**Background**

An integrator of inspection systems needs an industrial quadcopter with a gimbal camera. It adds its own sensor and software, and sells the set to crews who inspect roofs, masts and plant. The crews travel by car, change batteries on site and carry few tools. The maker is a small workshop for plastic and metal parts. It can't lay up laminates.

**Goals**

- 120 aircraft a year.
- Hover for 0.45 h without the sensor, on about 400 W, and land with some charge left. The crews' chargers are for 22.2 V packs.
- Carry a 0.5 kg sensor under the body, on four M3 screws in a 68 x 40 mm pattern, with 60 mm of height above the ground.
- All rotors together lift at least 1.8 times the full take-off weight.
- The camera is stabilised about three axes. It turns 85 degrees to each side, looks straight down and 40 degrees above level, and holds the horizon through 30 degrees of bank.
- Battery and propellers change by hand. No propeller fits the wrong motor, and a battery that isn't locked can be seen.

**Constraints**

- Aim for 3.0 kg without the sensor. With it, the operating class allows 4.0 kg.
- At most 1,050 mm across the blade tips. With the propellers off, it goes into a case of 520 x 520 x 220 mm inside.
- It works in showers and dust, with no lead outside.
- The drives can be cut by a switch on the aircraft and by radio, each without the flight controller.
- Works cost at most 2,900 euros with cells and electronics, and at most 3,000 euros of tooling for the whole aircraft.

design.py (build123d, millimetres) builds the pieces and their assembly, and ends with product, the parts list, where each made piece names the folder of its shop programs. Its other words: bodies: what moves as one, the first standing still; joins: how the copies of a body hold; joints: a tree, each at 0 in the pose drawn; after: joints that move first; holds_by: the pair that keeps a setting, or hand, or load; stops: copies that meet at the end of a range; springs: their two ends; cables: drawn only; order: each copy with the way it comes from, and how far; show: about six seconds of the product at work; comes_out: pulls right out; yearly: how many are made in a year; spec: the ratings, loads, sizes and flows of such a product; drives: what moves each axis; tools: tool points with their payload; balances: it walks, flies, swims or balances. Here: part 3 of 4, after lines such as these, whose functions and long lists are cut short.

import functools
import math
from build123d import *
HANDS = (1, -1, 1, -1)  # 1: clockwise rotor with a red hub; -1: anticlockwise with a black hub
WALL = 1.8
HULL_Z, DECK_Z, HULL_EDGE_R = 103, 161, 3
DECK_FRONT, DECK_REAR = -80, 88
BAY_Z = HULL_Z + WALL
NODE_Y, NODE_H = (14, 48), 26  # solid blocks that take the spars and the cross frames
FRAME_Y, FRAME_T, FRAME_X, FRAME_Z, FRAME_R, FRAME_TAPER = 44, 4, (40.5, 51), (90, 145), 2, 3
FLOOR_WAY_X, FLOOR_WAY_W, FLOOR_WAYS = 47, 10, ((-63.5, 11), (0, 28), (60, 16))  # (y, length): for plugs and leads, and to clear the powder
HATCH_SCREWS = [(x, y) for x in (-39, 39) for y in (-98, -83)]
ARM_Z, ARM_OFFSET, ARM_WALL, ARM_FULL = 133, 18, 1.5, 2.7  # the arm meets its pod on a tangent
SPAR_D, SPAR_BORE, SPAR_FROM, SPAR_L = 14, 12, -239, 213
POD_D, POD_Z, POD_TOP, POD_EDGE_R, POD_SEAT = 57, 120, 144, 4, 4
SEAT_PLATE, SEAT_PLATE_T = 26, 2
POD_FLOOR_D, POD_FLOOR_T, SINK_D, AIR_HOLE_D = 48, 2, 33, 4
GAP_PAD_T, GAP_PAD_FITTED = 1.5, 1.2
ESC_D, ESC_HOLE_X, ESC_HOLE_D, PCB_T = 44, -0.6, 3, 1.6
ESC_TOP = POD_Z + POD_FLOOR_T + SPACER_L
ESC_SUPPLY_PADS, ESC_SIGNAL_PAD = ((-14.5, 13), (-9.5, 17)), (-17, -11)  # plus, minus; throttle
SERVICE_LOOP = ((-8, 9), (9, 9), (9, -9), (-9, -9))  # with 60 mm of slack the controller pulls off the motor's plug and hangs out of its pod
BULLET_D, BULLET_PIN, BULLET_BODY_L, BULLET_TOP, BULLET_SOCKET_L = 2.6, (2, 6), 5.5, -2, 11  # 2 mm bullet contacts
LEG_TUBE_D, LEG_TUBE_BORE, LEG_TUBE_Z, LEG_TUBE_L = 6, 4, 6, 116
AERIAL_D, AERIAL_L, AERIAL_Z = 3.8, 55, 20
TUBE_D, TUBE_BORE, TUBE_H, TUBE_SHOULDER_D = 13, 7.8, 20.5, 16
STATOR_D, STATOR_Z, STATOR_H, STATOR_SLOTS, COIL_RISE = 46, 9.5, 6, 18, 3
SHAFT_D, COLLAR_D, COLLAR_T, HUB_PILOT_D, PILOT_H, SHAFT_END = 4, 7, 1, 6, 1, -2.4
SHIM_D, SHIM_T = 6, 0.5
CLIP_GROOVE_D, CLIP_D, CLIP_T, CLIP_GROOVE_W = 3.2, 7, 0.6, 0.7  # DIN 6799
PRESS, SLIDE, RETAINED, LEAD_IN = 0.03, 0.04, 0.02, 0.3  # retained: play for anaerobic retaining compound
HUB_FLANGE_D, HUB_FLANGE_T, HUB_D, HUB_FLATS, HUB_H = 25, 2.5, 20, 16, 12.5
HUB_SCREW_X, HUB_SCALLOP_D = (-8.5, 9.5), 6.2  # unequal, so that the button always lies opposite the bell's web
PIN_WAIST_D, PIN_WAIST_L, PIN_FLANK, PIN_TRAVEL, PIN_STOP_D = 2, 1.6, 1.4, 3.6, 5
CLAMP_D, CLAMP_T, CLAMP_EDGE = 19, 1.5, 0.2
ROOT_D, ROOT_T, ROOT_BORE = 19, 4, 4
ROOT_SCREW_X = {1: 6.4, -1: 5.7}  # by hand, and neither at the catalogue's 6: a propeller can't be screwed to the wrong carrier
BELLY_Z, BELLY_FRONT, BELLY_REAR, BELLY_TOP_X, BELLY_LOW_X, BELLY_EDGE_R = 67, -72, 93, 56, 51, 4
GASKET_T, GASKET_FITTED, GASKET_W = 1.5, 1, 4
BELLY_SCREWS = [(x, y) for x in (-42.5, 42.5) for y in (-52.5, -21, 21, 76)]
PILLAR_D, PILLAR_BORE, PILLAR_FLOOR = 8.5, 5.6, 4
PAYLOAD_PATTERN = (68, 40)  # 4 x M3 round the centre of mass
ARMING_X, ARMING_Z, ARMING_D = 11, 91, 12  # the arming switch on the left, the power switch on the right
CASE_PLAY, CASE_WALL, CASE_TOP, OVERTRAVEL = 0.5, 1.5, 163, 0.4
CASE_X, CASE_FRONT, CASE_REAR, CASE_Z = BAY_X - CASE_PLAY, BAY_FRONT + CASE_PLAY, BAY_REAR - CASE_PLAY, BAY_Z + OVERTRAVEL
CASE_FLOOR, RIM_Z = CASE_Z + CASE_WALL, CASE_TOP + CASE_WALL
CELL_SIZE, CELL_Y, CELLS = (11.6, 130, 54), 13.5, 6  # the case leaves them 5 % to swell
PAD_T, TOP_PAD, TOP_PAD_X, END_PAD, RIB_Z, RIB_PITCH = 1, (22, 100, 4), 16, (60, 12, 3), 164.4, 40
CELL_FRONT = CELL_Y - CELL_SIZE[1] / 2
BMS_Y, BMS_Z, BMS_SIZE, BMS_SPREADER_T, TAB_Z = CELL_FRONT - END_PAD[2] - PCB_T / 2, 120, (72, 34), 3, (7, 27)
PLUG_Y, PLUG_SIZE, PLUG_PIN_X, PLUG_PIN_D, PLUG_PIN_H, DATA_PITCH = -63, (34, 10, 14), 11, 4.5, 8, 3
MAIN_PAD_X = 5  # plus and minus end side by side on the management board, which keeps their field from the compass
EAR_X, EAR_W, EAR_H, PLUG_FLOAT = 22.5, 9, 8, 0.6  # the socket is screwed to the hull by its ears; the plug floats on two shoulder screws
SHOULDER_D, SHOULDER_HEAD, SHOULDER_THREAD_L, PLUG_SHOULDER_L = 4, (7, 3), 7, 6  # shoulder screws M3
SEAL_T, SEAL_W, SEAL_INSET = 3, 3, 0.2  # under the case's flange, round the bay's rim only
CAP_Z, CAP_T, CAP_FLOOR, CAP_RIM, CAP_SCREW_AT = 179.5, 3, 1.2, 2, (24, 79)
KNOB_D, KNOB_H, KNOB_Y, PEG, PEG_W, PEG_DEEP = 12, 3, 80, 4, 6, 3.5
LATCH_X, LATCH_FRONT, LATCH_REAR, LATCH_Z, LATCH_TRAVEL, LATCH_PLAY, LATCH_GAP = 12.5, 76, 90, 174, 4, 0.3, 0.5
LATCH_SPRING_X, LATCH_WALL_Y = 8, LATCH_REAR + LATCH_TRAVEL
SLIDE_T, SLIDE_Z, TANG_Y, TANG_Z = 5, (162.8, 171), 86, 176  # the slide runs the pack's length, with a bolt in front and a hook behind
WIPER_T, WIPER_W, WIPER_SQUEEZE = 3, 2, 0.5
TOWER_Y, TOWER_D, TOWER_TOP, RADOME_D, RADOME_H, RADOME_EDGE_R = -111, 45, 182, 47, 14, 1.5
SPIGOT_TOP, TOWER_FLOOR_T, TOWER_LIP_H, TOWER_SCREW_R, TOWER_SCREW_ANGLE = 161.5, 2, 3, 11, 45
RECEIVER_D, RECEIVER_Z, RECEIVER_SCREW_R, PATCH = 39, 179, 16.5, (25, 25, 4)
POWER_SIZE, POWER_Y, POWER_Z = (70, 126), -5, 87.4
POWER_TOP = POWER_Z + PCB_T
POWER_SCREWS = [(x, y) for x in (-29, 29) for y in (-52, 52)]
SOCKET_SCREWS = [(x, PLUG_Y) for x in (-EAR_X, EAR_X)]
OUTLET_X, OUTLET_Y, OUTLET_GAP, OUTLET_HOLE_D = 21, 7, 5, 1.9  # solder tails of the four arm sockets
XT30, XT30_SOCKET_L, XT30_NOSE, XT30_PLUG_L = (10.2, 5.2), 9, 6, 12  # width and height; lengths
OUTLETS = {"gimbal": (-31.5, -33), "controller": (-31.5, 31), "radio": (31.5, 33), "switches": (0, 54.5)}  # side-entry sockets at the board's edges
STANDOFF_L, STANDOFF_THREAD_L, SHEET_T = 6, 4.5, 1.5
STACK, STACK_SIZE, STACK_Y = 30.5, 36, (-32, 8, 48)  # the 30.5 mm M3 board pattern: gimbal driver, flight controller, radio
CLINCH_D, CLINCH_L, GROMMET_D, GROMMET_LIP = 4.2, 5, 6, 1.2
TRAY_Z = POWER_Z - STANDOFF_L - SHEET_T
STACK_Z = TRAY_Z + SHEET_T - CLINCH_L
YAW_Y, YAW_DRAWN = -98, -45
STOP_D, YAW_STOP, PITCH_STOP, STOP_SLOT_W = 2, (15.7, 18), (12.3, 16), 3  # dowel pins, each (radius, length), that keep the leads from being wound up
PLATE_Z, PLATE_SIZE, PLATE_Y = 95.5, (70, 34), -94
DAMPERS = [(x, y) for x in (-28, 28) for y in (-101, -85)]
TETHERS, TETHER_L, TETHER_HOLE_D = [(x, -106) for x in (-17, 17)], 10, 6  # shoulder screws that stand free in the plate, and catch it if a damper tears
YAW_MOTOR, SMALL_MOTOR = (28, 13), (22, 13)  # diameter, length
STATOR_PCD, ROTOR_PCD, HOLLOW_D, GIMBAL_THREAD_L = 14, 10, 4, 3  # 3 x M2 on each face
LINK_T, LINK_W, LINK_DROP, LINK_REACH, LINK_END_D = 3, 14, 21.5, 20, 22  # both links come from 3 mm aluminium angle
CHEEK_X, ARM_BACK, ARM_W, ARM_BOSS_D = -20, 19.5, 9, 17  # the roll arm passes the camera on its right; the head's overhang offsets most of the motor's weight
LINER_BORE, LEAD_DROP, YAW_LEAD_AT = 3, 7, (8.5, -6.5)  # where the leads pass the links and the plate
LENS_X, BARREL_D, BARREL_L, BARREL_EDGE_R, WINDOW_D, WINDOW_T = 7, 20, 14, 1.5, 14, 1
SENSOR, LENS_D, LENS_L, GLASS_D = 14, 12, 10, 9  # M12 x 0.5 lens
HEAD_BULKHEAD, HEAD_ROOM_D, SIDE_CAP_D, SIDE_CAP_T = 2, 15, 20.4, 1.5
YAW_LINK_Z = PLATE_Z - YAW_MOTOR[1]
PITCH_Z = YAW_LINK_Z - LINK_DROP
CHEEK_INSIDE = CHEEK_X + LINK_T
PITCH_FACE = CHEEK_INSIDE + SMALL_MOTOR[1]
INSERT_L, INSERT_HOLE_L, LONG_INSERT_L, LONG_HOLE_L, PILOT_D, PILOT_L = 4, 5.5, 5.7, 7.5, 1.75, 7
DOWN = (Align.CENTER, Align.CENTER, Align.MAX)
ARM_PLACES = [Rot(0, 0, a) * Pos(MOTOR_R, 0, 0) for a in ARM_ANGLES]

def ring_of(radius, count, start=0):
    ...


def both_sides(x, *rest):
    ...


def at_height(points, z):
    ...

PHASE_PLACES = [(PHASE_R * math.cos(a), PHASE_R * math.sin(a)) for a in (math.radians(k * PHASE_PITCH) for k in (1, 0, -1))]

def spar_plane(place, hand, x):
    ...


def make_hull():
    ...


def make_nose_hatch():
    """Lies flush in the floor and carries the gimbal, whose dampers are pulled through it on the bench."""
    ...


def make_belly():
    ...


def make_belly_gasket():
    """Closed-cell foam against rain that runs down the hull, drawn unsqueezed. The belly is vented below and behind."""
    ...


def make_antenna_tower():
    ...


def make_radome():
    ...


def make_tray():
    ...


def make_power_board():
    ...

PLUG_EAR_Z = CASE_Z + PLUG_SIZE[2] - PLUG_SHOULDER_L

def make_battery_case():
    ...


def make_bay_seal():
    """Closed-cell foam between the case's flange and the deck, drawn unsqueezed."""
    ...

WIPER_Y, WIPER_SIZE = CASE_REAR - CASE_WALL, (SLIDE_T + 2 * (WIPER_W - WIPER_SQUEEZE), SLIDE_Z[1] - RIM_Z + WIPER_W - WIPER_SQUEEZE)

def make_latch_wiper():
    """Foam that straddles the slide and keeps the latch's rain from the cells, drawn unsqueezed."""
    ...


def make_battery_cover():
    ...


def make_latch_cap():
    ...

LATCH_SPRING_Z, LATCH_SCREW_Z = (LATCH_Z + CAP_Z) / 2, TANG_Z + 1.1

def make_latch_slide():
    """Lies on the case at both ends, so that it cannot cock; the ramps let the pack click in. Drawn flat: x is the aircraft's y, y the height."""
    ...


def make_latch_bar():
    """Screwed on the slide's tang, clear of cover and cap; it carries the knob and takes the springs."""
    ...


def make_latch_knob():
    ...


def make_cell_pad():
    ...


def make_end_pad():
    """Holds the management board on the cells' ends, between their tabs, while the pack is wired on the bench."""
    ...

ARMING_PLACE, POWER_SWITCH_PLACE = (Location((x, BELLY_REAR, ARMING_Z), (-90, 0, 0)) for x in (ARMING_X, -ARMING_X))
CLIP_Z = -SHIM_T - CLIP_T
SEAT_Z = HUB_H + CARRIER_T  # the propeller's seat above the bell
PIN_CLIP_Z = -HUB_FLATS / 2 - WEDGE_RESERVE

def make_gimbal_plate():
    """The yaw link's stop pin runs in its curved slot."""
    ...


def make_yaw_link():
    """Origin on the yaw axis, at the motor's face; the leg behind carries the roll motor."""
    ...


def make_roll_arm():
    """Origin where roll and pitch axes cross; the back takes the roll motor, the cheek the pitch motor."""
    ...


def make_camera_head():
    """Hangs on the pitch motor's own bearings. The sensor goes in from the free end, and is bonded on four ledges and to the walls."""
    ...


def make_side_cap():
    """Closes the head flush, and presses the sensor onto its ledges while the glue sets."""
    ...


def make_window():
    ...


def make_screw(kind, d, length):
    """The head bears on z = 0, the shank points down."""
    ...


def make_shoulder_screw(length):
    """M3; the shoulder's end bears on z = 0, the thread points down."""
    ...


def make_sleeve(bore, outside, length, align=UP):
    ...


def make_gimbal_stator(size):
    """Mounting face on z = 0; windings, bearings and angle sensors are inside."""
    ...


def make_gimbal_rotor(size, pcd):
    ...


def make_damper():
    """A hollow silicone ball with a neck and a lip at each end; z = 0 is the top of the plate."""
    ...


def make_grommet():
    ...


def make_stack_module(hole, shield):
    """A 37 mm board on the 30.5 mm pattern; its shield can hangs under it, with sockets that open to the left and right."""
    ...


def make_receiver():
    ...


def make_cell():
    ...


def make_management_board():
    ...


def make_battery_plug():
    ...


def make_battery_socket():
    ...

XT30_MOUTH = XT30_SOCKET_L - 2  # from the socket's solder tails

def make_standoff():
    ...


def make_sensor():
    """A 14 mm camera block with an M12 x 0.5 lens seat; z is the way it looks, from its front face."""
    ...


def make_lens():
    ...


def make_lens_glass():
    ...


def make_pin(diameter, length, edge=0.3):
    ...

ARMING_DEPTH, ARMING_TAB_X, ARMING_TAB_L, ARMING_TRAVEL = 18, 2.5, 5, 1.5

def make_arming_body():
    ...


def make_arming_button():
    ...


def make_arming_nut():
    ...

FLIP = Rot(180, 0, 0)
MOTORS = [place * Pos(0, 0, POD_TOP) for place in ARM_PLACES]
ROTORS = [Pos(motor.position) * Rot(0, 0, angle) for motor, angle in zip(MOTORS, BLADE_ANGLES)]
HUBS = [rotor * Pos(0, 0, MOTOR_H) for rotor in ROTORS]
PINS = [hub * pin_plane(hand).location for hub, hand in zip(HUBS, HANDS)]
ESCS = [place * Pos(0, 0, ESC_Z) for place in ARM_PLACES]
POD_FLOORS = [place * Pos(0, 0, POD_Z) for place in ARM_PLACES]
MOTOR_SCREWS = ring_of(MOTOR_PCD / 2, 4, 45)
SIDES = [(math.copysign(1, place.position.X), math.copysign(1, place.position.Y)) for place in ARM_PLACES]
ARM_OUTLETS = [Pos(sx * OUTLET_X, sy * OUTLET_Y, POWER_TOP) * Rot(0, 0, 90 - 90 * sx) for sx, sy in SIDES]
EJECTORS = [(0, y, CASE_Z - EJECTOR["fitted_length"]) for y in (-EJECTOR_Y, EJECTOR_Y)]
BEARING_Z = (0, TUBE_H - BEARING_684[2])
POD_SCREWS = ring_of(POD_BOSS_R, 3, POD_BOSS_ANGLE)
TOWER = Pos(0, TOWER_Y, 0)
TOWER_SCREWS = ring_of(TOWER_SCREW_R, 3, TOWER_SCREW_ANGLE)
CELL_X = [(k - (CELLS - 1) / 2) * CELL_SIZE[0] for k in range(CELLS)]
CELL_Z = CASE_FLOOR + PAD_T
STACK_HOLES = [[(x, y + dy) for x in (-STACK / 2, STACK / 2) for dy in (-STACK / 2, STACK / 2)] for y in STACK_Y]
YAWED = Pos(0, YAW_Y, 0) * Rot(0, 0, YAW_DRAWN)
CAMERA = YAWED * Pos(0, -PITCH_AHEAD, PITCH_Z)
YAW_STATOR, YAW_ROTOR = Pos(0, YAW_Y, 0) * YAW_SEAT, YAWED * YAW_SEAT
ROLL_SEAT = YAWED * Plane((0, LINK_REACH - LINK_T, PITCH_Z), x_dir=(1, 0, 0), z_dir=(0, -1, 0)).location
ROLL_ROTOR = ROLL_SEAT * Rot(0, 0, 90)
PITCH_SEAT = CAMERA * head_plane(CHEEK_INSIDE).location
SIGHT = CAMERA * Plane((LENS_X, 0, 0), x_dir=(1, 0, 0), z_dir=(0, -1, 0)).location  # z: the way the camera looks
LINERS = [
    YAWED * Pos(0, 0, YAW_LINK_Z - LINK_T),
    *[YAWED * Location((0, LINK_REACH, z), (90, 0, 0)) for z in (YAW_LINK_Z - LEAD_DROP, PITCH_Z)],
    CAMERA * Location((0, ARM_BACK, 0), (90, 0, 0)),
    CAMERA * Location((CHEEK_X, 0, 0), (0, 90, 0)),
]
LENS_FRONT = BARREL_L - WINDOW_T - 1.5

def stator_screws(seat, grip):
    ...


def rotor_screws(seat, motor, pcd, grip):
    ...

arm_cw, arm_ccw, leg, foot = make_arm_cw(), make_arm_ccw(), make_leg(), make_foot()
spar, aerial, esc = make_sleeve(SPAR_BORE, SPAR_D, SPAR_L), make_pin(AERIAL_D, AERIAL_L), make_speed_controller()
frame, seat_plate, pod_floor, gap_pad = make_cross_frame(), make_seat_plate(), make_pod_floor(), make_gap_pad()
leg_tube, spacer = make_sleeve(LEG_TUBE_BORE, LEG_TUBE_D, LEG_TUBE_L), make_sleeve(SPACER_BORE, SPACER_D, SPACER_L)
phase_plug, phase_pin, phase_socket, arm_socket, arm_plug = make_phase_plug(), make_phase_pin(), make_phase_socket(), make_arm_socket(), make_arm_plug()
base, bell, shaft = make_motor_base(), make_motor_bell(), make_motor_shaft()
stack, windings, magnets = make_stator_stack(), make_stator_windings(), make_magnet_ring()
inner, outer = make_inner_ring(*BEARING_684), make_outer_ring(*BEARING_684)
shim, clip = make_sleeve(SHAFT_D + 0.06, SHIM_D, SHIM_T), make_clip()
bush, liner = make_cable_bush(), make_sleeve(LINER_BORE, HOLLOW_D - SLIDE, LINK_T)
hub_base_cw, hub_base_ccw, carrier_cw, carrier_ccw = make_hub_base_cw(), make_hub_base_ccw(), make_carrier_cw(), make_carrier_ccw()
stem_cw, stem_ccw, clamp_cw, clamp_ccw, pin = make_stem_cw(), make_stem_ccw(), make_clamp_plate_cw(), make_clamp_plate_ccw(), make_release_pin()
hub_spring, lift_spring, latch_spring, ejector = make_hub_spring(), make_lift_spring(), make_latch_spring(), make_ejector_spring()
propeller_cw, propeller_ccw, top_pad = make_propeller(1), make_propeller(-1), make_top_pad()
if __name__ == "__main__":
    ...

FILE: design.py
    insert_25, insert_3, long_insert = make_sleeve(2.5, 3.5, INSERT_L, DOWN), make_sleeve(3, 4, INSERT_L, DOWN), make_sleeve(3, 4, LONG_INSERT_L, DOWN)
    cell, damper, grommet, standoff, clinch = make_cell(), make_damper(), make_grommet(), make_standoff(), make_sleeve(3, CLINCH_D, CLINCH_L)
    small_stator, small_rotor = make_gimbal_stator(SMALL_MOTOR), make_gimbal_rotor(SMALL_MOTOR, ROTOR_PCD)
    switch, switch_button, switch_nut = make_arming_body(), make_arming_button(), make_arming_nut()
    m3x5, m3x6, m3x8, m3x10, m3x12, m3x14 = (make_screw("button", 3, length) for length in (5, 6, 8, 10, 12, 14))
    m25x6, m25x8, cap_screw = make_screw("button", 2.5, 6), make_screw("button", 2.5, 8), make_screw("cap", 3, 8)
    m2x4, m2x5, tapping = make_screw("pan", 2, 4), make_screw("pan", 2, 5), make_screw("pan", 2.2, 6.5)
    plug_screw, tether_screw = make_shoulder_screw(PLUG_SHOULDER_L), make_shoulder_screw(TETHER_L)
    assembly = Compound(children=[
        Location((0, 0, 0)) * make_hull(),  # Hull-1
        *[Plane.XZ.offset(y - FRAME_T / 2).location * frame for y in (FRAME_Y, -FRAME_Y)],  # Cross frame
        *[place * arm_cw for place in ARM_PLACES[::2]],  # Clockwise arm
        *[place * arm_ccw for place in ARM_PLACES[1::2]],  # Anticlockwise arm
        *[spar_plane(place, hand, SPAR_FROM).location * spar for place, hand in zip(ARM_PLACES, HANDS)],  # Spar
        *[place * leg for place in ARM_PLACES],  # Leg
        *[place * Pos(0, 0, LEG_TUBE_Z) * leg_tube for place in ARM_PLACES],  # Leg tube
        *[place * pod_floor for place in POD_FLOORS],  # Pod floor
        *[place * Pos(x, y, POD_FLOOR_T) * spacer for place in POD_FLOORS for x, y in POD_SCREWS],  # Floor spacer
        *[place * Pos(0, 0, -GAP_PAD_FITTED) * gap_pad for place in ESCS],  # Gap pad
        *[place * foot for place in ARM_PLACES],  # Foot
        *[place * Pos(0, 0, AERIAL_Z) * aerial for place in ARM_PLACES[2:]],  # Link antenna
        *[place * esc for place in ESCS],  # Speed controller
        *[place * Pos(x, y, -0.4) * phase_socket for place in ESCS for x, y in PHASE_PLACES],  # Phase socket
        *[place * Pos(x, y, ESC_TOP) * FLIP * long_insert for place in ARM_PLACES for x, y in POD_SCREWS],  # Pod insert
        *[place * Pos(x, y, 0) * FLIP * m3x12 for place in POD_FLOORS for x, y in POD_SCREWS],  # Leg screw
        *[place * Pos(0, 0, -POD_SEAT - SEAT_PLATE_T) * seat_plate for place in MOTORS],  # Seat plate
        *[place * Pos(x, y, -POD_SEAT) * spacer for place in MOTORS for x, y in MOTOR_SCREWS],  # Seat spacer
        *[place * base for place in MOTORS],  # Motor base
        *[place * stack for place in MOTORS],  # Stator stack
        *[place * windings for place in MOTORS],  # Stator windings
        *[place * Pos(0, 0, z) * outer for place in MOTORS for z in BEARING_Z],  # Motor bearing outer ring
        *[place * Pos(0, 0, z) * inner for place in MOTORS for z in BEARING_Z],  # Motor bearing inner ring
        *[place * Pos(x, y, -POD_SEAT - SEAT_PLATE_T) * FLIP * m3x12 for place in MOTORS for x, y in MOTOR_SCREWS],  # Motor screw
        *[place * phase_plug for place in MOTORS],  # Phase plug
        *[place * Pos(x, y, BULLET_TOP) * phase_pin for place in MOTORS for x, y in PHASE_PLACES],  # Phase pin
        *[place * bell for place in ROTORS],  # Motor bell
        *[place * magnets for place in ROTORS],  # Magnet ring
        *[place * shaft for place in ROTORS],  # Motor shaft
        *[place * Pos(0, 0, z) * shim for place in ROTORS for z in (-SHIM_T, TUBE_H)],  # Shim
        *[place * Pos(0, 0, CLIP_Z) * clip for place in ROTORS],  # Shaft clip
        *[place * hub_base_cw for place in HUBS[::2]],  # Red hub base
        *[place * hub_base_ccw for place in HUBS[1::2]],  # Black hub base
        *[place * Pos(x, 0, HUB_FLANGE_T) * cap_screw for place in HUBS for x in HUB_SCREW_X],  # Hub screw
        *[place * pin for place in PINS],  # Release pin
        *[place * Pos(0, 0, HUB_FLATS / 2) * hub_spring for place in PINS],  # Hub spring
        *[place * Pos(0, 0, PIN_CLIP_Z - CLIP_T) * Rot(0, 0, 180) * clip for place in PINS],  # Pin clip
        *[place * Pos(0, 0, HUB_H) * carrier_cw for place in HUBS[::2]],  # Red carrier
        *[place * Pos(0, 0, HUB_H) * carrier_ccw for place in HUBS[1::2]],  # Black carrier
        *[place * stem_cw for place in HUBS[::2]],  # Thick stem
        *[place * stem_ccw for place in HUBS[1::2]],  # Stem
        *[place * Pos(0, 0, PILOT_H) * lift_spring for place in HUBS],  # Lift spring
        *[place * Pos(0, 0, SEAT_Z) * propeller_cw for place in HUBS[::2]],  # Clockwise propeller
        *[place * Pos(0, 0, SEAT_Z) * propeller_ccw for place in HUBS[1::2]],  # Anticlockwise propeller
        *[place * Pos(0, 0, SEAT_Z + ROOT_T) * clamp_cw for place in HUBS[::2]],  # Red clamp plate
        *[place * Pos(0, 0, SEAT_Z + ROOT_T) * clamp_ccw for place in HUBS[1::2]],  # Black clamp plate
        *[place * Pos(x, 0, SEAT_Z + ROOT_T + CLAMP_T) * m3x10 for place, hand in zip(HUBS, HANDS) for x in (-ROOT_SCREW_X[hand], ROOT_SCREW_X[hand])],  # Propeller screw
        Location((0, 0, 0)) * make_belly(),  # Belly-1
        Location((0, 0, HULL_Z - GASKET_T)) * make_belly_gasket(),  # Belly gasket-1
        *[Pos(x, y, HULL_Z) * FLIP * insert_25 for x, y in BELLY_SCREWS],  # Belly insert
        *[Pos(x, y, HULL_Z - PILLAR_FLOOR) * FLIP * m25x8 for x, y in BELLY_SCREWS],  # Belly screw
        *[Pos(x, y, BELLY_Z) * FLIP * insert_3 for y in (-PAYLOAD_PATTERN[1] / 2, PAYLOAD_PATTERN[1] / 2) for x in (-PAYLOAD_PATTERN[0] / 2, PAYLOAD_PATTERN[0] / 2)],  # Payload insert
        ARMING_PLACE * switch,  # Arming switch-1
        ARMING_PLACE * switch_button,  # Arming button-1
        ARMING_PLACE * switch_nut,  # Arming nut-1
        POWER_SWITCH_PLACE * switch,  # Power switch-1
        POWER_SWITCH_PLACE * switch_button,  # Power button-1
        POWER_SWITCH_PLACE * switch_nut,  # Power nut-1
        Location((0, 0, POWER_Z)) * make_power_board(),  # Power board-1
        Location((0, PLUG_Y, BAY_Z)) * make_battery_socket(),  # Battery socket-1

        *[Pos(*at) * FLIP * insert_3 for at in at_height(POWER_SCREWS, POWER_TOP) + at_height(SOCKET_SCREWS, POWER_TOP + EAR_H)],  # Board insert
        *[Pos(x, y, POWER_Z) * FLIP * m3x14 for x, y in SOCKET_SCREWS],  # Socket screw
        *[place * arm_socket for place in ARM_OUTLETS],  # Arm socket
        *[place * arm_plug for place in ARM_OUTLETS],  # Arm plug
        *[Pos(x, y, POWER_Z) * FLIP * standoff for x, y in POWER_SCREWS],  # Standoff
        Location((0, 0, TRAY_Z)) * make_tray(),  # Tray-1
        *[Pos(x, y, TRAY_Z) * FLIP * m3x5 for x, y in POWER_SCREWS],  # Tray screw
        *[Pos(x, y, TRAY_Z + SHEET_T) * FLIP * clinch for holes in STACK_HOLES for x, y in holes],  # Clinch standoff
        Location((0, STACK_Y[0], STACK_Z)) * make_stack_module(3.2, (18, 18, 2)),  # Gimbal driver-1
        Location((0, STACK_Y[1], STACK_Z - GROMMET_LIP)) * make_stack_module(4, (20, 20, 3)),  # Flight controller-1
        Location((0, STACK_Y[2], STACK_Z)) * make_stack_module(3.2, (23, 23, 4.5)),  # Radio-1
        *[Pos(x, y, STACK_Z) * FLIP * grommet for x, y in STACK_HOLES[1]],  # Controller grommet
        *[Pos(x, y, STACK_Z - PCB_T - 2 * GROMMET_LIP) * FLIP * m3x8 for x, y in STACK_HOLES[1]],  # Controller screw
        *[Pos(x, y, STACK_Z - PCB_T) * FLIP * m3x6 for holes in STACK_HOLES[::2] for x, y in holes],  # Module screw
        TOWER * make_antenna_tower(),  # Antenna tower-1
        *[TOWER * Pos(x, y, SPIGOT_TOP) * insert_25 for x, y in TOWER_SCREWS],  # Tower insert
        *[TOWER * Pos(x, y, SPIGOT_TOP + TOWER_FLOOR_T) * m25x6 for x, y in TOWER_SCREWS],  # Tower screw
        TOWER * Pos(0, 0, RECEIVER_Z) * make_receiver(),  # Satellite receiver-1
        *[TOWER * Pos(x, y, RECEIVER_Z + PCB_T) * tapping for x, y in ring_of(RECEIVER_SCREW_R, 4)],  # Receiver screw
        TOWER * Pos(0, 0, TOWER_TOP) * make_radome(),  # Radome-1
        *[Pos(*at) * ejector for at in EJECTORS],  # Ejector spring
        Location((0, 0, 0)) * make_battery_case(),  # Battery case-1
        Location((0, CELL_Y, CASE_FLOOR)) * make_cell_pad(),  # Cell pad-1
        *[Pos(x, CELL_Y, CELL_Z) * cell for x in CELL_X],  # Cell
        *[Pos(*at) * top_pad for at in both_sides(TOP_PAD_X, CELL_Y - 2, CELL_Z + CELL_SIZE[2])],  # Top pad
        Location((0, CELL_FRONT, BMS_Z + BMS_SIZE[1] / 2), (90, 0, 0)) * make_end_pad(),  # End pad-1
        Location((0, BMS_Y, BMS_Z)) * make_management_board(),  # Management board-1
        Location((0, PLUG_Y, CASE_Z)) * make_battery_plug(),  # Battery plug-1
        *[Pos(x, y, PLUG_EAR_Z) * long_insert for x, y in SOCKET_SCREWS],  # Plug insert
        *[Pos(x, y, PLUG_EAR_Z) * plug_screw for x, y in SOCKET_SCREWS],  # Plug screw
        Location((0, 0, 0)) * make_battery_cover(),  # Battery cover-1
        Location((0, 0, CASE_TOP - SEAL_T)) * make_bay_seal(),  # Bay seal-1
        Plane.YZ.offset(-SLIDE_T / 2).location * make_latch_slide(),  # Latch slide-1
        Location((0, WIPER_Y + WIPER_T, RIM_Z), (90, 0, 0)) * make_latch_wiper(),  # Latch wiper-1
        Location((0, 0, 0)) * make_latch_bar(),  # Latch bar-1
        Location((0, TANG_Y, LATCH_SCREW_Z)) * tapping,  # Latch screw-1
        *[Location(at, (90, 0, 0)) * latch_spring for at in both_sides(LATCH_SPRING_X, LATCH_WALL_Y, LATCH_SPRING_Z)],  # Latch spring
        Location((0, 0, CAP_Z)) * make_latch_cap(),  # Latch cap-1
        *[Pos(*at, CAP_Z + CAP_FLOOR) * tapping for at in both_sides(*CAP_SCREW_AT)],  # Cap screw
        Location((0, KNOB_Y, CAP_Z + CAP_T + LATCH_PLAY)) * make_latch_knob(),  # Latch knob-1
        Location((0, 0, 0)) * make_nose_hatch(),  # Nose hatch-1
        *[Pos(x, y, BAY_Z) * FLIP * insert_25 for x, y in HATCH_SCREWS],  # Hatch insert
        *[Pos(x, y, HULL_Z) * FLIP * m25x6 for x, y in HATCH_SCREWS],  # Hatch screw
        *[Pos(x, y, HULL_Z) * FLIP * long_insert for x, y in TETHERS],  # Tether insert
        *[Pos(x, y, HULL_Z) * FLIP * tether_screw for x, y in TETHERS],  # Tether screw
        Location((0, YAW_Y, PLATE_Z)) * make_gimbal_plate(),  # Gimbal plate-1
        *[Pos(x, YAW_Y + y, PLATE_Z) * bush for x, y in ((0, 0), YAW_LEAD_AT)],  # Cable bush
        *[Pos(x, y, PLATE_Z + SHEET_T) * damper for x, y in DAMPERS],  # Damper
        YAW_STATOR * make_gimbal_stator(YAW_MOTOR),  # Yaw stator-1
        YAW_ROTOR * make_gimbal_rotor(YAW_MOTOR, STATOR_PCD),  # Yaw rotor-1
        *[place * m2x4 for place in stator_screws(YAW_STATOR, SHEET_T)],  # Plate screw
        YAWED * Pos(0, 0, YAW_LINK_Z) * make_yaw_link(),  # Yaw link-1
        YAWED * Pos(0, YAW_STOP[0], YAW_LINK_Z - LINK_T) * make_pin(STOP_D, YAW_STOP[1], 0.2),  # Yaw stop pin-1
        *[place * m2x5 for place in rotor_screws(YAW_ROTOR, YAW_MOTOR, STATOR_PCD, LINK_T) + stator_screws(ROLL_SEAT, LINK_T)],  # Link screw
        ROLL_SEAT * small_stator,  # Roll stator-1
        ROLL_ROTOR * small_rotor,  # Roll rotor-1
        CAMERA * make_roll_arm(),  # Roll arm-1
        CAMERA * Location((PITCH_FACE - LEAD_IN, PITCH_STOP[0], 0), (0, -90, 0)) * make_pin(STOP_D, PITCH_STOP[1], 0.2),  # Pitch stop pin-1
        *[place * m2x5 for place in rotor_screws(ROLL_ROTOR, SMALL_MOTOR, ROTOR_PCD, LINK_T) + stator_screws(PITCH_SEAT, LINK_T)],  # Arm screw
        *[place * liner for place in LINERS],  # Cable liner
        PITCH_SEAT * small_stator,  # Pitch stator-1
        PITCH_SEAT * small_rotor,  # Pitch rotor-1
        CAMERA * make_camera_head(),  # Camera head-1
        *[place * m2x4 for place in rotor_screws(PITCH_SEAT, SMALL_MOTOR, ROTOR_PCD, HEAD_BULKHEAD)],  # Head screw
        CAMERA * make_side_cap(),  # Side cap-1
        SIGHT * Pos(0, 0, SENSOR / 2) * make_sensor(),  # Image sensor-1
        SIGHT * Pos(0, 0, LENS_FRONT) * make_lens(),  # Lens-1
        SIGHT * Pos(0, 0, LENS_FRONT) * make_lens_glass(),  # Lens glass-1
        SIGHT * Pos(0, 0, BARREL_L - WINDOW_T - 0.5) * make_window(),  # Window-1
    ])


# ---------------------------------------------------------------- product

CORNERS = range(4)
ABOVE, BELOW = [0, 0, 1], [0, 0, -1]


def spot(place, *point):
    return [round(v, 3) for v in (place * Pos(*point)).position]


def way(place, *vector):
    return [round(v, 5) for v in (place * Pos(*vector)).position - place.position]


def copies(name, count, first=1):
    return [f"{name}-{first + n}" for n in range(count)]


def of(name, k, each=1):
    """The copies of a piece that belong to corner k."""
    return copies(name, each, k * each + 1)


def handed(name, k, words=("Red", "Black")):
    return f"{words[k % 2]} {name}-{k // 2 + 1}"


def arm_of(k):
    return handed("arm", k, ("Clockwise", "Anticlockwise"))


def propeller_of(k):
    return handed("propeller", k, ("Clockwise", "Anticlockwise"))


def stem_of(k):
    return f"{('Thick stem', 'Stem')[k % 2]}-{k // 2 + 1}"


def made(folder, material, finish, **more):
    return {"folder": folder, "material": material, "finish": finish, **more}


def bought(name, material, finish, grams, **more):
    return {"bought": name, "material": material, "finish": finish, "grams": grams, **more}


def thread(male, d, pitch, start, end):
    return {"male": male, "d": d, "pitch": pitch, "from": list(start), "to": list(end)}


def tapped(d, pitch, points, z0, z1):
    return [thread(False, d, pitch, (x, y, z0), (x, y, z1)) for x, y in points]


def put(what, side=ABOVE, travel=30, **more):
    return {"put": [what] if isinstance(what, str) else what, "from": side, "travel": travel, **more}


def cable(d, finish, corners):
    """A lead along straight runs between corners (body, point), each rounded to a little over three diameters."""
    points = [Vector(*p) for _, p in corners]
    runs = [(b - a).normalized() for a, b in zip(points, points[1:])]
    through = [(corners[0][0], points[0], runs[0])]
    for (body, _), point, before, after in zip(corners[1:], points[1:], runs, runs[1:]):
        reach = max(3.3 * d * math.tan(math.radians(before.get_angle(after)) / 2), 0.2)
        through += [(body, point - before * reach, before), (body, point + after * reach, after)]
    through.append((corners[-1][0], points[-1], runs[-1]))
    return {"d": d, "finish": finish, "through": [[body, [round(v, 2) for v in p], [round(v, 3) for v in t]] for body, p, t in through]}


def fixed(d, finish, points, body="frame"):
    return cable(d, finish, [(body, p) for p in points])


MODULE_EDGE, MODULE_LEAD_Z = STACK_SIZE / 2, STACK_Z - PCB_T - 1.4  # the mouths of the modules' sockets
CONTROLLER_LEAD_Z, UNDER_TRAY = MODULE_LEAD_Z - GROMMET_LIP, TRAY_Z - 3


def arm_cables(k):
    """Supply pair and throttle pair, which are the speed controller's own tails and pass the spar with their plugs; the motor's phases; in the rear arms, an antenna's lead."""
    place, hand, (sx, sy) = ARM_PLACES[k], HANDS[k], SIDES[k]
    lane = lambda x, dy, dz: spot(place, x, hand * (ARM_OFFSET + dy), ARM_Z + dz)
    slack = lambda z, corners=4: [spot(place, x, hand * y, ESC_TOP + z) for x, y in SERVICE_LOOP[:corners]]

    def through_spar(x, y, dy, dz):
        mouth = lane(SPAR_FROM - 1, dy, dz)
        return [(x, y * 0.6, ARM_Z - 13), (mouth[0], sy * (NODE_Y[0] - 4), mouth[2]), mouth, lane(-POD_D / 2 + 10, dy, dz)]

    leads = []
    for pad, colour, side, loop_z in zip(ESC_SUPPLY_PADS, ("red rubber", "black rubber"), (1, -1), (8, 5.5)):
        plug = spot(ARM_OUTLETS[k], XT30_MOUTH + XT30_PLUG_L, side * OUTLET_GAP / 2, XT30[1] / 2)
        rise = sx * (FLOOR_WAY_X + 2)
        leads.append(fixed(2.4, colour, [plug, (rise, *plug[1:]), *through_spar(rise, plug[1], -1.6 * side * sx * sy, 1.6), *slack(loop_z), spot(place, *pad, ESC_TOP + 1.2)]))
    rise, y = sx * (FLOOR_WAY_X - 2.5), sy * 1.2
    throttle = [(sx * MODULE_EDGE, STACK_Y[1] + 2 * y, CONTROLLER_LEAD_Z), (sx * 26, STACK_Y[1] + 2 * y, CONTROLLER_LEAD_Z), (rise, y, CONTROLLER_LEAD_Z)]
    leads.append(fixed(1.4, "white rubber", [*throttle, *through_spar(rise, y, -1.2, -2), *slack(3.4), spot(place, *ESC_SIGNAL_PAD, ESC_TOP + 0.7)]))
    leads += [fixed(1.6, "black rubber", [spot(MOTORS[k], x, y, z) for z in (BULLET_TOP, STATOR_Z - COIL_RISE)]) for x, y in PHASE_PLACES]
    if sy > 0:
        y = NODE_Y[0] - 2
        feed = [(sx * MODULE_EDGE, STACK_Y[2] - 2, MODULE_LEAD_Z), (sx * 30, STACK_Y[2] - 2, MODULE_LEAD_Z), (sx * 36, 32, UNDER_TRAY), (sx * 36, y, UNDER_TRAY), (rise, y, UNDER_TRAY), (rise, y, HULL_Z + 6)]
        down = [spot(place, 0, -9 * hand, ARM_Z), spot(place, 0, 0, ARM_Z), spot(place, 0, 0, AERIAL_Z + AERIAL_L)]
        leads.append(fixed(1.2, "grey rubber", [*feed, *through_spar(rise, y, 1.2, -2), *slack(2, 3), *down]))
    return leads


def body_cables():
    """Each lead of the belly is plugged at the side of a board, and those from above the tray to the modules under it loop round its edge."""
    edge, low, z, loop = MODULE_EDGE, MODULE_LEAD_Z, POWER_TOP + 2.1, FLOOR_WAY_X - 2
    gimbal_y, controller_y, radio_y = STACK_Y
    leads = []
    for name, y, end_z in (("gimbal", gimbal_y - 1, low), ("controller", controller_y + 8, CONTROLLER_LEAD_Z), ("radio", radio_y + 5, low)):
        side, start = math.copysign(1, OUTLETS[name][0]), OUTLETS[name][1]
        route = [(POWER_SIZE[0] / 2, start, z), (loop, start, z), (loop, start, end_z), (edge + 11, start, end_z), (edge + 6, y, end_z), (edge, y, end_z)]
        leads.append(fixed(2, "black rubber", [(side * x, *rest) for x, *rest in route]))
    for (y0, z0), (y1, z1) in (((gimbal_y + 8, low), (controller_y - 9, CONTROLLER_LEAD_Z)), ((controller_y + 8, CONTROLLER_LEAD_Z), (radio_y - 8, low))):
        leads.append(fixed(1.4, "grey rubber", [(edge, y0, z0), (edge + 7, y0, z0), (edge + 7, y1, z1), (edge, y1, z1)]))
    video = [(-edge, gimbal_y + 8, low), (-edge - 5, gimbal_y + 8, low), (-edge - 5, gimbal_y + 20, UNDER_TRAY), (-edge - 5, radio_y - 20, UNDER_TRAY), (-edge - 5, radio_y - 8, low), (-edge, radio_y - 8, low)]
    leads.append(fixed(1.2, "grey rubber", video))
    tabs, socket = BELLY_REAR - ARMING_DEPTH - ARMING_TAB_L, POWER_Y + POWER_SIZE[1] / 2
    for side, tab in ((side, tab) for side in (-1, 1) for tab in (-1, 1)):  # 100 mm long: the belly hangs clear before they are unplugged
        x, y, end = side * ARMING_X + tab * ARMING_TAB_X, tabs - 5 + 0.6 * tab * side, side * 1.25 + 0.6 * tab
        fold = [(x, y, ARMING_Z), (side * FLOOR_WAY_X, y, ARMING_Z), (side * FLOOR_WAY_X, y, TRAY_Z + 3.5), (end, y, TRAY_Z + 3.5)]
        leads.append(fixed(1, "red rubber", [(x, tabs, ARMING_Z), *fold, (end, y, z), (end, socket, z)]))
    x, y, high = FLOOR_WAY_X, FLOOR_WAYS[0][0], HULL_Z + 14
    nose = [(0, TOWER_Y, RECEIVER_Z - 3), (0, TOWER_Y, high + 14), (x, DECK_FRONT - 6, high + 4), (x, y, high), (x, y, low), (28, y, low), (28, controller_y - 6, low), (edge, controller_y - 6, CONTROLLER_LEAD_Z)]
    leads.append(fixed(2, "black rubber", nose))
    return leads


def gimbal_cables():
    """A fine-wire bundle to each stator and a micro-coaxial lead to the camera. Each twists along the hollow shafts that it passes, and has a free loop before each."""
    x, y, high, low, loop = -FLOOR_WAY_X, FLOOR_WAYS[0][0], HULL_Z + 14, MODULE_LEAD_Z, 3.8
    under, inside, back, outside = YAW_LINK_Z - LEAD_DROP, ARM_BACK - LINK_T - 1.2, LINK_REACH + loop, CHEEK_X - loop
    stator, over, (bush_x, bush_y) = GIMBAL_THREAD_L / 2, ARM_W / 2 + 2, YAW_LEAD_AT

    def trunk(n, dx, dy):
        start, lane = STACK_Y[0] - 9 + 1.2 * n, 1.2 * (n - 1.5)
        belly = [(-MODULE_EDGE, start, low), (-32 - lane, start, low), (-32 - lane, y + lane, low), (x, y + lane, low)]
        return [*belly, (x, y + lane, high - lane), (x, DECK_FRONT - 8, high - lane), (x / 2, YAW_Y + dy, high + 16 - lane), (dx, YAW_Y + dy, high + 16 - lane), (dx, YAW_Y + dy, PLATE_Z + 4.7)]

    def link(dx):
        return [(dx, -0.3, under), (dx, back, under), (dx, back, PITCH_Z)]

    routes = [
        ([*trunk(0, 1.3, -1), (bush_x, YAW_Y + bush_y, PLATE_Z + 4.7), (bush_x, YAW_Y + bush_y, PLATE_Z)], [], [], []),
        (trunk(1, 0, 0.65), [(0, 0.65, under + 1), (4, LINK_REACH - LINK_T - stator, under + 1), (4, LINK_REACH - LINK_T - stator, PITCH_Z + SMALL_MOTOR[0] / 2 - 0.7)], [], []),
        (trunk(2, -0.55, -0.3), link(-0.55), [(0, inside, 0.55), (CHEEK_INSIDE + 8, inside, 0.55), (CHEEK_INSIDE + stator, inside, over), (CHEEK_INSIDE + stator, 9, over)], []),
        # the camera's lead passes under the roll arm, whose top is the stop against the yaw link
        (trunk(3, 0.55, -0.3), link(0.55), [(0, inside, -0.55), (CHEEK_INSIDE + 8, inside, -0.55), (CHEEK_INSIDE + 2, inside - 1, -over), (outside, inside - 1, -over), (outside, 0, 0)], [(LENS_X - SENSOR / 2, 0, 0)]),
    ]
    places = (("frame", Pos()), ("yaw", YAWED), ("roll", CAMERA), ("pitch", CAMERA))
    return [cable(1, "black rubber", [(body, spot(place, *p)) for (body, place), run in zip(places, runs) for p in run]) for runs in routes]


def battery_cables():
    """Silicone leads, soft enough to let the plug float, rise to the face of the management board."""
    top, face = CASE_Z + PLUG_SIZE[2], BMS_Y - PCB_T / 2 - BMS_SPREADER_T
    mains = ((4.5, "red rubber", 1), (4.5, "black rubber", -1), (2, "white rubber", 0))
    leads = [fixed(d, colour, [*[(side * PLUG_PIN_X, PLUG_Y - 2, z) for z in (top, top + 10)], (side * MAIN_PAD_X, face - d / 2, BMS_Z + TAB_Z[1] - 1)], "battery") for d, colour, side in mains]
    return leads + [fixed(3, "nickel", [(x, CELL_FRONT, BMS_Z + z), (x, BMS_Y + PCB_T / 2, BMS_Z + z)], "battery") for x in CELL_X for z in TAB_Z]


def corner_order(k):
    outward, rotor = way(ARM_PLACES[k], 1, 0, 0), ROTORS[k]
    rings = list(zip(of("Motor bearing outer ring", k, 2), of("Motor bearing inner ring", k, 2)))
    shims, n = of("Shim", k, 2), k + 1
    return [
        {"group": f"arm {n}", "steps": [
            {"put": [arm_of(k)]}, put(of("Pod insert", k, 3), BELOW), put(of("Seat plate", k), BELOW), put(of("Seat spacer", k, 4)), put(of("Spar", k), [-v for v in outward], SPAR_L + 10),
        ]},
        put(f"@arm {n}", outward, 60),
        {"group": f"bell {n}", "steps": [{"put": of("Motor bell", k)}, put(of("Magnet ring", k), BELOW), put(of("Motor shaft", k), ABOVE, 40)]},
        {"group": f"plug {n}", "steps": [{"put": of("Phase plug", k)}, put(of("Phase pin", k, 3), BELOW)]},
        {"group": f"motor {n}", "steps": [
            {"put": of("Motor base", k)}, put(list(rings[1])), put(f"@plug {n}", BELOW), put(of("Stator stack", k) + of("Stator windings", k)),
            put(shims[1]), put(f"@bell {n}", ABOVE, 40),  # a tube anvil backs the upper inner ring through the empty lower seat
            put(list(rings[0]), BELOW),  # pressed by its inner ring to a depth stop, with the shaft's pilot on the anvil; its outer ring slides into the seat
            put(shims[0], BELOW), put(of("Shaft clip", k), way(rotor, -1, 0, 0), 10),
        ]},
        put(f"@motor {n}"), put(of("Motor screw", k, 4), BELOW, 40),
        {"group": f"speed controller {n}", "steps": [{"put": of("Speed controller", k)}, put(of("Phase socket", k, 3))]},
        put(f"@speed controller {n}", BELOW),
        {"group": f"leg {n}", "steps": [
            {"put": of("Pod floor", k)}, put(of("Floor spacer", k, 3)), put(of("Gap pad", k)), put(of("Leg tube", k), BELOW),
            *([put(f"Link antenna-{k - 1}", BELOW, 80)] if k > 1 else []), put(of("Leg", k), BELOW, 120), put(of("Foot", k), BELOW),
        ]},
        put(f"@leg {n}", BELOW), put(of("Leg screw", k, 3), BELOW),
    ]


def hub_order(k):
    button, n = way(PINS[k], 0, 0, 1), k + 1
    pressed = [-PIN_TRAVEL * v for v in button]
    return [
        put(handed("hub base", k)), put(of("Hub screw", k, 2)),
        {"group": f"button {n}", "steps": [{"put": of("Release pin", k)}, put(of("Hub spring", k), [-v for v in button])]},
        put(f"@button {n}", button), put(of("Pin clip", k), way(PINS[k], 1, 0, 0)),
        {"group": f"propeller {n}", "steps": [
            {"put": [handed("carrier", k)]}, put(stem_of(k)), put(of("Lift spring", k), BELOW), put(propeller_of(k)), put(handed("clamp plate", k)), put(of("Propeller screw", k, 2)),
        ]},
        put(f"@propeller {n}", aside={f"Release pin-{n}": pressed, f"Pin clip-{n}": pressed}),
    ]


LEFT, AHEAD = way(CAMERA, 1, 0, 0), way(CAMERA, 0, -1, 0)
RIGHT, BEHIND = way(CAMERA, -1, 0, 0), way(CAMERA, 0, 1, 0)
BLACK, ANODISED, RED, DARK_STEEL = "#141414 paint", "#151515 anodised aluminium", "#a3141c anodised aluminium", "blackened steel"
ALLOY, HARDENED, NYLON = "aluminium 6061-T6", "stainless steel 420", "PA12"
MOTOR_SET = "frameless brushless outrunner set 4606, 18 slots, 24 poles, 380 KV, 22.2 V, 16 A from the supply"
YAW_UNIT = "hollow-shaft gimbal motor 2204, 28 x 13, with bearings and Hall angle sensors, 12 V, 0.03 N m"
SMALL_UNIT = "hollow-shaft gimbal motor 1804, 22 x 13, with bearings and Hall angle sensors, 12 V, 0.02 N m"
LENS_UNIT = "board lens M12 x 0.5, f 4 mm"
ARMING_UNIT = "panel push button 12 mm, latching, flush, 2 A"
SHOULDER_THREADS = [thread(True, 3, 0.5, (0, 0, -1.5), (0, 0, -SHOULDER_THREAD_L))]
STATOR_THREADS = tapped(2, 0.4, ring_of(STATOR_PCD / 2, 3, -90), 0, GIMBAL_THREAD_L)
SMALL_ROTOR_THREADS = tapped(2, 0.4, ring_of(ROTOR_PCD / 2, 3, -90), SMALL_MOTOR[1], SMALL_MOTOR[1] - GIMBAL_THREAD_L)
SPINS = {f"rotor {k + 1}": 1800 for k in CORNERS}

product = {
    "name": "Industrial quadcopter with gimbal camera",
    "yearly": 120,
    "pieces": {
        "Hull": made("hull", NYLON, BLACK),
        "Cross frame": made("cross_frame", "aluminium 7075-T6", "anodised aluminium"),
        "Nose hatch": made("nose_hatch", NYLON, BLACK),
        "Clockwise arm": made("arm_cw", NYLON, BLACK),
        "Anticlockwise arm": made("arm_ccw", NYLON, BLACK),
        "Leg": made("leg", NYLON, BLACK),
        "Pod floor": made("pod_floor", ALLOY, ANODISED),
        "Gap pad": made("gap_pad", "silicone", "grey rubber"),
        "Seat plate": made("seat_plate", "aluminium 5052-H32", "aluminium"),
        "Phase plug": made("phase_plug", NYLON, "black plastic"),
        "Foot": made("foot", "rubber EPDM", "black rubber"),
        "Belly": made("belly", NYLON, BLACK),
        "Belly gasket": made("belly_gasket", "foam", "black foam"),
        "Antenna tower": made("antenna_tower", NYLON, BLACK),
        "Radome": made("radome", NYLON, BLACK),
        "Tray": made("tray", "aluminium 5052-H32", "aluminium"),
        "Power board": made("power_board", "FR4", "green"),
        "Speed controller": made("speed_controller", "FR4", "green"),
        "Motor base": made("motor_base", ALLOY, ANODISED),
        "Motor bell": made("motor_bell", ALLOY, ANODISED),
        "Motor shaft": made("motor_shaft", HARDENED, "stainless steel"),
        "Red hub base": made("hub_base_cw", ALLOY, RED),
        "Black hub base": made("hub_base_ccw", ALLOY, ANODISED),
        "Red carrier": made("carrier_cw", ALLOY, RED),
        "Black carrier": made("carrier_ccw", ALLOY, ANODISED),
        "Red clamp plate": made("clamp_plate_cw", ALLOY, RED),
        "Black clamp plate": made("clamp_plate_ccw", ALLOY, ANODISED),
        "Thick stem": made("stem_cw", HARDENED, "stainless steel"),
        "Stem": made("stem_ccw", HARDENED, "stainless steel"),
        "Release pin": made("release_pin", HARDENED, "stainless steel"),
        "Hub spring": made("hub_spring", "stainless steel 304", "stainless steel"),
        "Lift spring": made("lift_spring", "stainless steel 304", "stainless steel"),
        "Battery case": made("battery_case", NYLON, "black plastic"),
        "Battery cover": made("battery_cover", NYLON, BLACK),
        "Bay seal": made("bay_seal", "foam", "black foam"),
        "Latch cap": made("latch_cap", NYLON, "#77787a paint"),
        "Latch slide": made("latch_slide", "acetal (POM)", "black plastic"),
        "Latch wiper": made("latch_wiper", "foam", "black foam"),
        "Latch bar": made("latch_bar", NYLON, "black plastic"),
        "Latch knob": made("latch_knob", NYLON, "#333333 plastic"),
        "Latch spring": made("latch_spring", "stainless steel 304", "stainless steel"),
        "Ejector spring": made("ejector_spring", "stainless steel 304", "stainless steel"),
        "Cell pad": made("cell_pad", "foam", "black foam"),
        "End pad": made("end_pad", "foam", "black foam"),
        "Top pad": made("top_pad", "foam", "black foam"),
        "Gimbal plate": made("gimbal_plate", "aluminium 5052-H32", ANODISED),
        "Yaw link": made("yaw_link", ALLOY, ANODISED),
        "Roll arm": made("roll_arm", ALLOY, ANODISED),
        "Camera head": made("camera_head", NYLON, BLACK),
        "Side cap": made("side_cap", NYLON, BLACK),
        "Window": made("window", "PC", "clear"),
        "Clockwise propeller": bought("carbon propeller 15 x 5.5, clockwise, balanced, bore 4 with two holes at 12.8, drilled to order", "carbon fibre", "#454542 plastic", 24),
        "Anticlockwise propeller": bought("carbon propeller 15 x 5.5, anticlockwise, balanced, bore 4 with two holes at 11.4, drilled to order", "carbon fibre", "#454542 plastic", 24),
        "Spar": bought("roll-wrapped carbon tube 14 x 12 x 213, plies at 0 and 45 degrees", "carbon fibre", "black", 13.5),
        "Leg tube": bought("pultruded glass-fibre tube 6 x 4 x 116", "glass fibre", "white plastic", 3.5),
        **{name: bought("aluminium round spacer M3 x 5, plain, outside 6", "aluminium", "plain aluminium", 0.27) for name in ("Seat spacer", "Floor spacer")},
        "Stator stack": bought(MOTOR_SET, "laminated silicon steel", "steel", 38),
        "Stator windings": bought(MOTOR_SET, "copper, varnished", "copper", 20),
        "Magnet ring": bought(MOTOR_SET, "steel ring with neodymium magnets", "nickel", 23),
        "Motor bearing outer ring": {"bought": "BEARING 684"},
        "Motor bearing inner ring": {"bought": "BEARING 684"},
        "Shim": bought("shim ring 4 x 6 x 0.5", "stainless steel", "steel", 0.06),
        "Phase pin": bought("bullet connector 2 mm, 25 A, male", "gold-plated brass", "gold", 0.35),
        "Phase socket": bought("bullet connector 2 mm, 25 A, female", "gold-plated brass", "gold", 0.25),
        "Arm socket": bought("XT30 connector, 30 A, female, lying, for boards", "PA6 and gold-plated brass", "yellow plastic", 1.2),
        "Arm plug": bought("XT30 connector, 30 A, male, for leads", "PA6 and gold-plated brass", "yellow plastic", 1),
        "Yaw stop pin": {"bought": "ISO2338 2x18"},
        "Pitch stop pin": {"bought": "ISO2338 2x16"},
        "Shaft clip": {"bought": "DIN6799 3.2"},
        "Pin clip": {"bought": "DIN6799 3.2"},
        "Link antenna": bought("sleeve dipole antenna 2.4 GHz, 3.8 x 55, with coaxial lead", "brass in plastic", "black plastic", 3),
        "Satellite receiver": bought("satellite receiver module with compass and 25 mm patch antenna, 5 V", "FR4 and ceramic", "#c9a77c plastic", 22),
        "Flight controller": bought("flight controller 30.5 x 30.5 with two inertial units and barometer, 5 V", "FR4", "#1c2a5a plastic", 12),
        "Radio": bought("control and video radio module 30.5 x 30.5, 2.4 GHz, with a kill contact, 12 V 6 W", "FR4 and aluminium", "aluminium", 24),
        "Gimbal driver": bought("three-axis gimbal driver module 30.5 x 30.5, 12 V", "FR4", "#1d5a2e plastic", 10),
        "Controller grommet": bought("silicone grommet M3 for a 4 mm hole", "silicone", "#3060c0 rubber", 0.1),
        "Cable bush": bought("flanged nylon bush 3.2 x 4 x 1.5", "PA6", "black plastic", 0.02),
        "Cable liner": bought("silicone tube 3 x 4, 3 long", "silicone", "black rubber", 0.02),
        "Damper": bought("silicone gimbal damper ball 9 x 6 for 5 mm holes", "silicone", "black rubber", 0.4),
        "Cell": bought("lithium polymer pouch cell 3.7 V 10 Ah 10C, 11.6 x 54 x 130, tabs", "lithium polymer", "aluminium", 183),
        "Management board": bought("6S lithium protection and management board 80 A with balancer, thermistor, fuse, and a soft-start switch with enable input", "FR4", "#1d5a2e plastic", 28),
        "Battery plug": bought("battery connector 2 x 90 A + 4 signal contacts, 10 N to part, female, float mount", "PA6 and gold-plated copper", "yellow plastic", 11),
        "Battery socket": bought("battery connector 2 x 90 A + 4 signal contacts, 10 N to part, male, for boards, with screw ears", "PA6 and gold-plated copper", "yellow plastic", 12),
        "Yaw stator": bought(YAW_UNIT, "aluminium, steel and copper", ANODISED, 14, threads=STATOR_THREADS),
        "Yaw rotor": bought(YAW_UNIT, "aluminium, steel and magnets", ANODISED, 12, threads=tapped(2, 0.4, ring_of(STATOR_PCD / 2, 3, -90), YAW_MOTOR[1], YAW_MOTOR[1] - GIMBAL_THREAD_L)),
        "Roll stator": bought(SMALL_UNIT, "aluminium, steel and copper", ANODISED, 9, threads=STATOR_THREADS),
        "Roll rotor": bought(SMALL_UNIT, "aluminium, steel and magnets", ANODISED, 8, threads=SMALL_ROTOR_THREADS),
        "Pitch stator": bought(SMALL_UNIT, "aluminium, steel and copper", ANODISED, 9, threads=STATOR_THREADS),
        "Pitch rotor": bought(SMALL_UNIT, "aluminium, steel and magnets", ANODISED, 8, threads=SMALL_ROTOR_THREADS),
        "Image sensor": bought("camera module 14 x 14 with inertial sensor, on one micro-coaxial lead, 5 V", "plastic and FR4", "black plastic", 5, threads=tapped(LENS_D, 0.5, [(0, 0)], 0, -7)),
        "Lens": bought(LENS_UNIT, "aluminium", ANODISED, 1.5, threads=[thread(True, LENS_D, 0.5, (0, 0, -LENS_L), (0, 0, -LENS_L + 6))]),
        "Lens glass": bought(LENS_UNIT, "glass", "clear", 1.5),

        **{name: bought(ARMING_UNIT, "stainless steel 304", "stainless steel", 5, threads=[thread(True, ARMING_D, 0.75, (0, 0, 0), (0, 0, -12))]) for name in ("Arming switch", "Power switch")},
        **{name: bought(ARMING_UNIT, "stainless steel 304", "stainless steel", 0.8) for name in ("Arming button", "Power button")},
        **{name: bought(ARMING_UNIT, "nickel brass", "nickel", 1.1, threads=tapped(ARMING_D, 0.75, [(0, 0)], -WALL, -WALL - 3)) for name in ("Arming nut", "Power nut")},
        "Standoff": bought("male-female hexagon standoff M3 x 6 + 6, 5.5 across flats, brass", "brass", "brass", 1.41, threads=[thread(True, 3, 0.5, (0, 0, -0.75), (0, 0, -6)), thread(False, 3, 0.5, (0, 0, STANDOFF_L), (0, 0, STANDOFF_L - STANDOFF_THREAD_L))]),
        "Plug screw": bought("shoulder screw 4 x 6, M3, stainless", "stainless steel A2", "stainless steel", 1.7, threads=SHOULDER_THREADS),
        "Tether screw": bought("shoulder screw 4 x 10, M3, stainless", "stainless steel A2", "stainless steel", 2.1, threads=SHOULDER_THREADS),
        "Clinch standoff": {"bought": "STANDOFF M3x5"},
        **{name: {"bought": "INSERT M2.5x4"} for name in ("Hatch insert", "Belly insert", "Tower insert")},
        **{name: {"bought": "INSERT M3x5.7"} for name in ("Pod insert", "Plug insert", "Tether insert")},
        **{name: {"bought": "INSERT M3x4"} for name in ("Board insert", "Payload insert")},
        **{name: {"bought": size, "material": "stainless steel A2", "finish": finish} for name, size, finish in (
            ("Leg screw", "ISO7380 M3x12", DARK_STEEL), ("Hatch screw", "ISO7380 M2.5x6", DARK_STEEL), ("Belly screw", "ISO7380 M2.5x8", DARK_STEEL), ("Tower screw", "ISO7380 M2.5x6", "stainless steel"),
            ("Motor screw", "ISO7380 M3x12", "stainless steel"), ("Hub screw", "ISO4762 M3x8", DARK_STEEL), ("Propeller screw", "ISO7380 M3x10", "stainless steel"),
            ("Socket screw", "ISO7380 M3x14", "stainless steel"), ("Tray screw", "ISO7380 M3x5", "stainless steel"), ("Module screw", "ISO7380 M3x6", "stainless steel"), ("Controller screw", "ISO7380 M3x8", "stainless steel"),
            ("Plate screw", "ISO7045 M2x4", "stainless steel"), ("Link screw", "ISO7045 M2x5", DARK_STEEL), ("Arm screw", "ISO7045 M2x5", DARK_STEEL), ("Head screw", "ISO7045 M2x4", DARK_STEEL),
            ("Receiver screw", "TAPPING 2.2x6.5", "stainless steel"), ("Cap screw", "TAPPING 2.2x6.5", "stainless steel"), ("Latch screw", "TAPPING 2.2x6.5", "stainless steel"),
        )},
    },
    "bodies": {
        "frame": ["Hull-1"],
        **{f"rotor {k + 1}": [*of("Motor bell", k), *of("Magnet ring", k), *of("Motor shaft", k), *of("Motor bearing inner ring", k, 2), *of("Shim", k, 2), *of("Shaft clip", k), handed("hub base", k), *of("Hub screw", k, 2), *of("Hub spring", k)] for k in CORNERS},
        **{f"button {k + 1}": of("Release pin", k) + of("Pin clip", k) for k in CORNERS},
        **{f"propeller {k + 1}": [propeller_of(k), handed("carrier", k), handed("clamp plate", k), stem_of(k), *of("Lift spring", k), *of("Propeller screw", k, 2)] for k in CORNERS},
        "yaw": ["Yaw link-1", "Yaw stop pin-1", "Yaw rotor-1", "Roll stator-1", *copies("Link screw", 6), *copies("Cable liner", 3)],
        "roll": ["Roll arm-1", "Pitch stop pin-1", "Roll rotor-1", "Pitch stator-1", *copies("Arm screw", 6), *copies("Cable liner", 2, 4)],
        "pitch": ["Camera head-1", "Pitch rotor-1", "Side cap-1", "Image sensor-1", "Lens-1", "Lens glass-1", "Window-1", *copies("Head screw", 3)],
        "battery": [
            "Battery case-1", "Battery cover-1", "Bay seal-1", "Cell pad-1", "End pad-1", "Management board-1", "Battery plug-1", "Latch cap-1", "Latch wiper-1",
            *copies("Cell", CELLS), *[copy for name in ("Top pad", "Plug insert", "Plug screw", "Cap screw", "Latch spring") for copy in copies(name, 2)],
        ],
        "latch": ["Latch slide-1", "Latch bar-1", "Latch screw-1", "Latch knob-1"],
        "arming button": ["Arming button-1"],
        "power button": ["Power button-1"],
    },
    "joins": [
        *[join for k in CORNERS for join in (
            [arm_of(k), "Hull-1", "glue"], [*of("Spar", k), arm_of(k), "glue"], [*of("Spar", k), "Hull-1", "glue"], [*of("Foot", k), *of("Leg", k), "press"],
            *([insert, arm_of(k), "press"] for insert in of("Pod insert", k, 3)),  # all inserts are knurled and melted in
            *([piece, arm_of(k), "glue"] for piece in of("Seat plate", k) + of("Seat spacer", k, 4)),
            *([piece, *of("Pod floor", k), "glue"] for piece in of("Leg", k) + of("Leg tube", k) + of("Gap pad", k) + of("Floor spacer", k, 3)), [*of("Leg tube", k), *of("Leg", k), "glue"],
            [*of("Stator stack", k), *of("Motor base", k), "glue"], [*of("Magnet ring", k), *of("Motor bell", k), "glue"], [*of("Motor shaft", k), *of("Motor bell", k), "press"],
            *([ring, *of("Motor base", k), "glue"] for ring in of("Motor bearing outer ring", k, 2)),
            *([ring, *of("Motor shaft", k), "press"] for ring in of("Motor bearing inner ring", k, 2)),  # a push fit on the ground journal, held by the clip
            [*of("Phase plug", k), *of("Motor base", k), "glue"], *([pin, *of("Phase plug", k), "glue"] for pin in of("Phase pin", k, 3)),
            *([socket, *of("Speed controller", k), "solder"] for socket in of("Phase socket", k, 3)),
            [*of("Arm socket", k), "Power board-1", "solder"], [*of("Arm plug", k), *of("Arm socket", k), "press"],
            [stem_of(k), handed("carrier", k), "press"], [*of("Lift spring", k), stem_of(k), "press"],
        )],
        *[[piece, "Hull-1", join] for name, join in (("Cross frame", "glue"), ("Ejector spring", "press")) for piece in copies(name, 2)],
        *[[f"Link antenna-{n}", f"Leg tube-{n + 2}", "glue"] for n in (1, 2)],
        *[[insert, "Hull-1", "press"] for insert in copies("Belly insert", 8) + copies("Board insert", 6) + copies("Tower insert", 3) + copies("Hatch insert", 4)],
        *[[insert, piece, "press"] for name, count, piece in (("Payload insert", 4, "Belly-1"), ("Plug insert", 2, "Battery case-1"), ("Tether insert", 2, "Nose hatch-1")) for insert in copies(name, count)],
        *[[post, "Tray-1", "press"] for post in copies("Clinch standoff", 12)],
        *[[damper, plate, "snap"] for damper in copies("Damper", 4) for plate in ("Nose hatch-1", "Gimbal plate-1")],
        *[[liner, link, "glue"] for link, count, first in (("Yaw link-1", 3, 1), ("Roll arm-1", 2, 4)) for liner in copies("Cable liner", count, first)],  # with silicone adhesive
        *[[bush, "Gimbal plate-1", "glue"] for bush in copies("Cable bush", 2)],
        *[[cell, "Cell pad-1", "glue"] for cell in copies("Cell", CELLS)],
        ["Battery socket-1", "Power board-1", "solder"], ["Belly gasket-1", "Belly-1", "glue"], ["Radome-1", "Antenna tower-1", "snap"], ["Bay seal-1", "Battery case-1", "glue"],
        ["Cell pad-1", "Battery case-1", "glue"], ["Top pad-1", "Cell-2", "glue"], ["Top pad-2", "Cell-5", "glue"], ["End pad-1", "Cell-3", "glue"], ["End pad-1", "Management board-1", "glue"],
        ["Battery cover-1", "Battery case-1", "glue"], ["Management board-1", "Battery case-1", "glue"], ["Latch wiper-1", "Battery cover-1", "glue"], ["Latch knob-1", "Latch bar-1", "glue"],
        ["Yaw stop pin-1", "Yaw link-1", "glue"], ["Pitch stop pin-1", "Roll arm-1", "glue"], ["Window-1", "Camera head-1", "glue"],
        ["Lens glass-1", "Lens-1", "glue"],  # cemented by its maker
        ["Image sensor-1", "Camera head-1", "glue"],  # the lens is locked in it once it is focused
        ["Side cap-1", "Camera head-1", "glue"],  # the camera is a sealed unit, changed with its motor by three screws
    ],
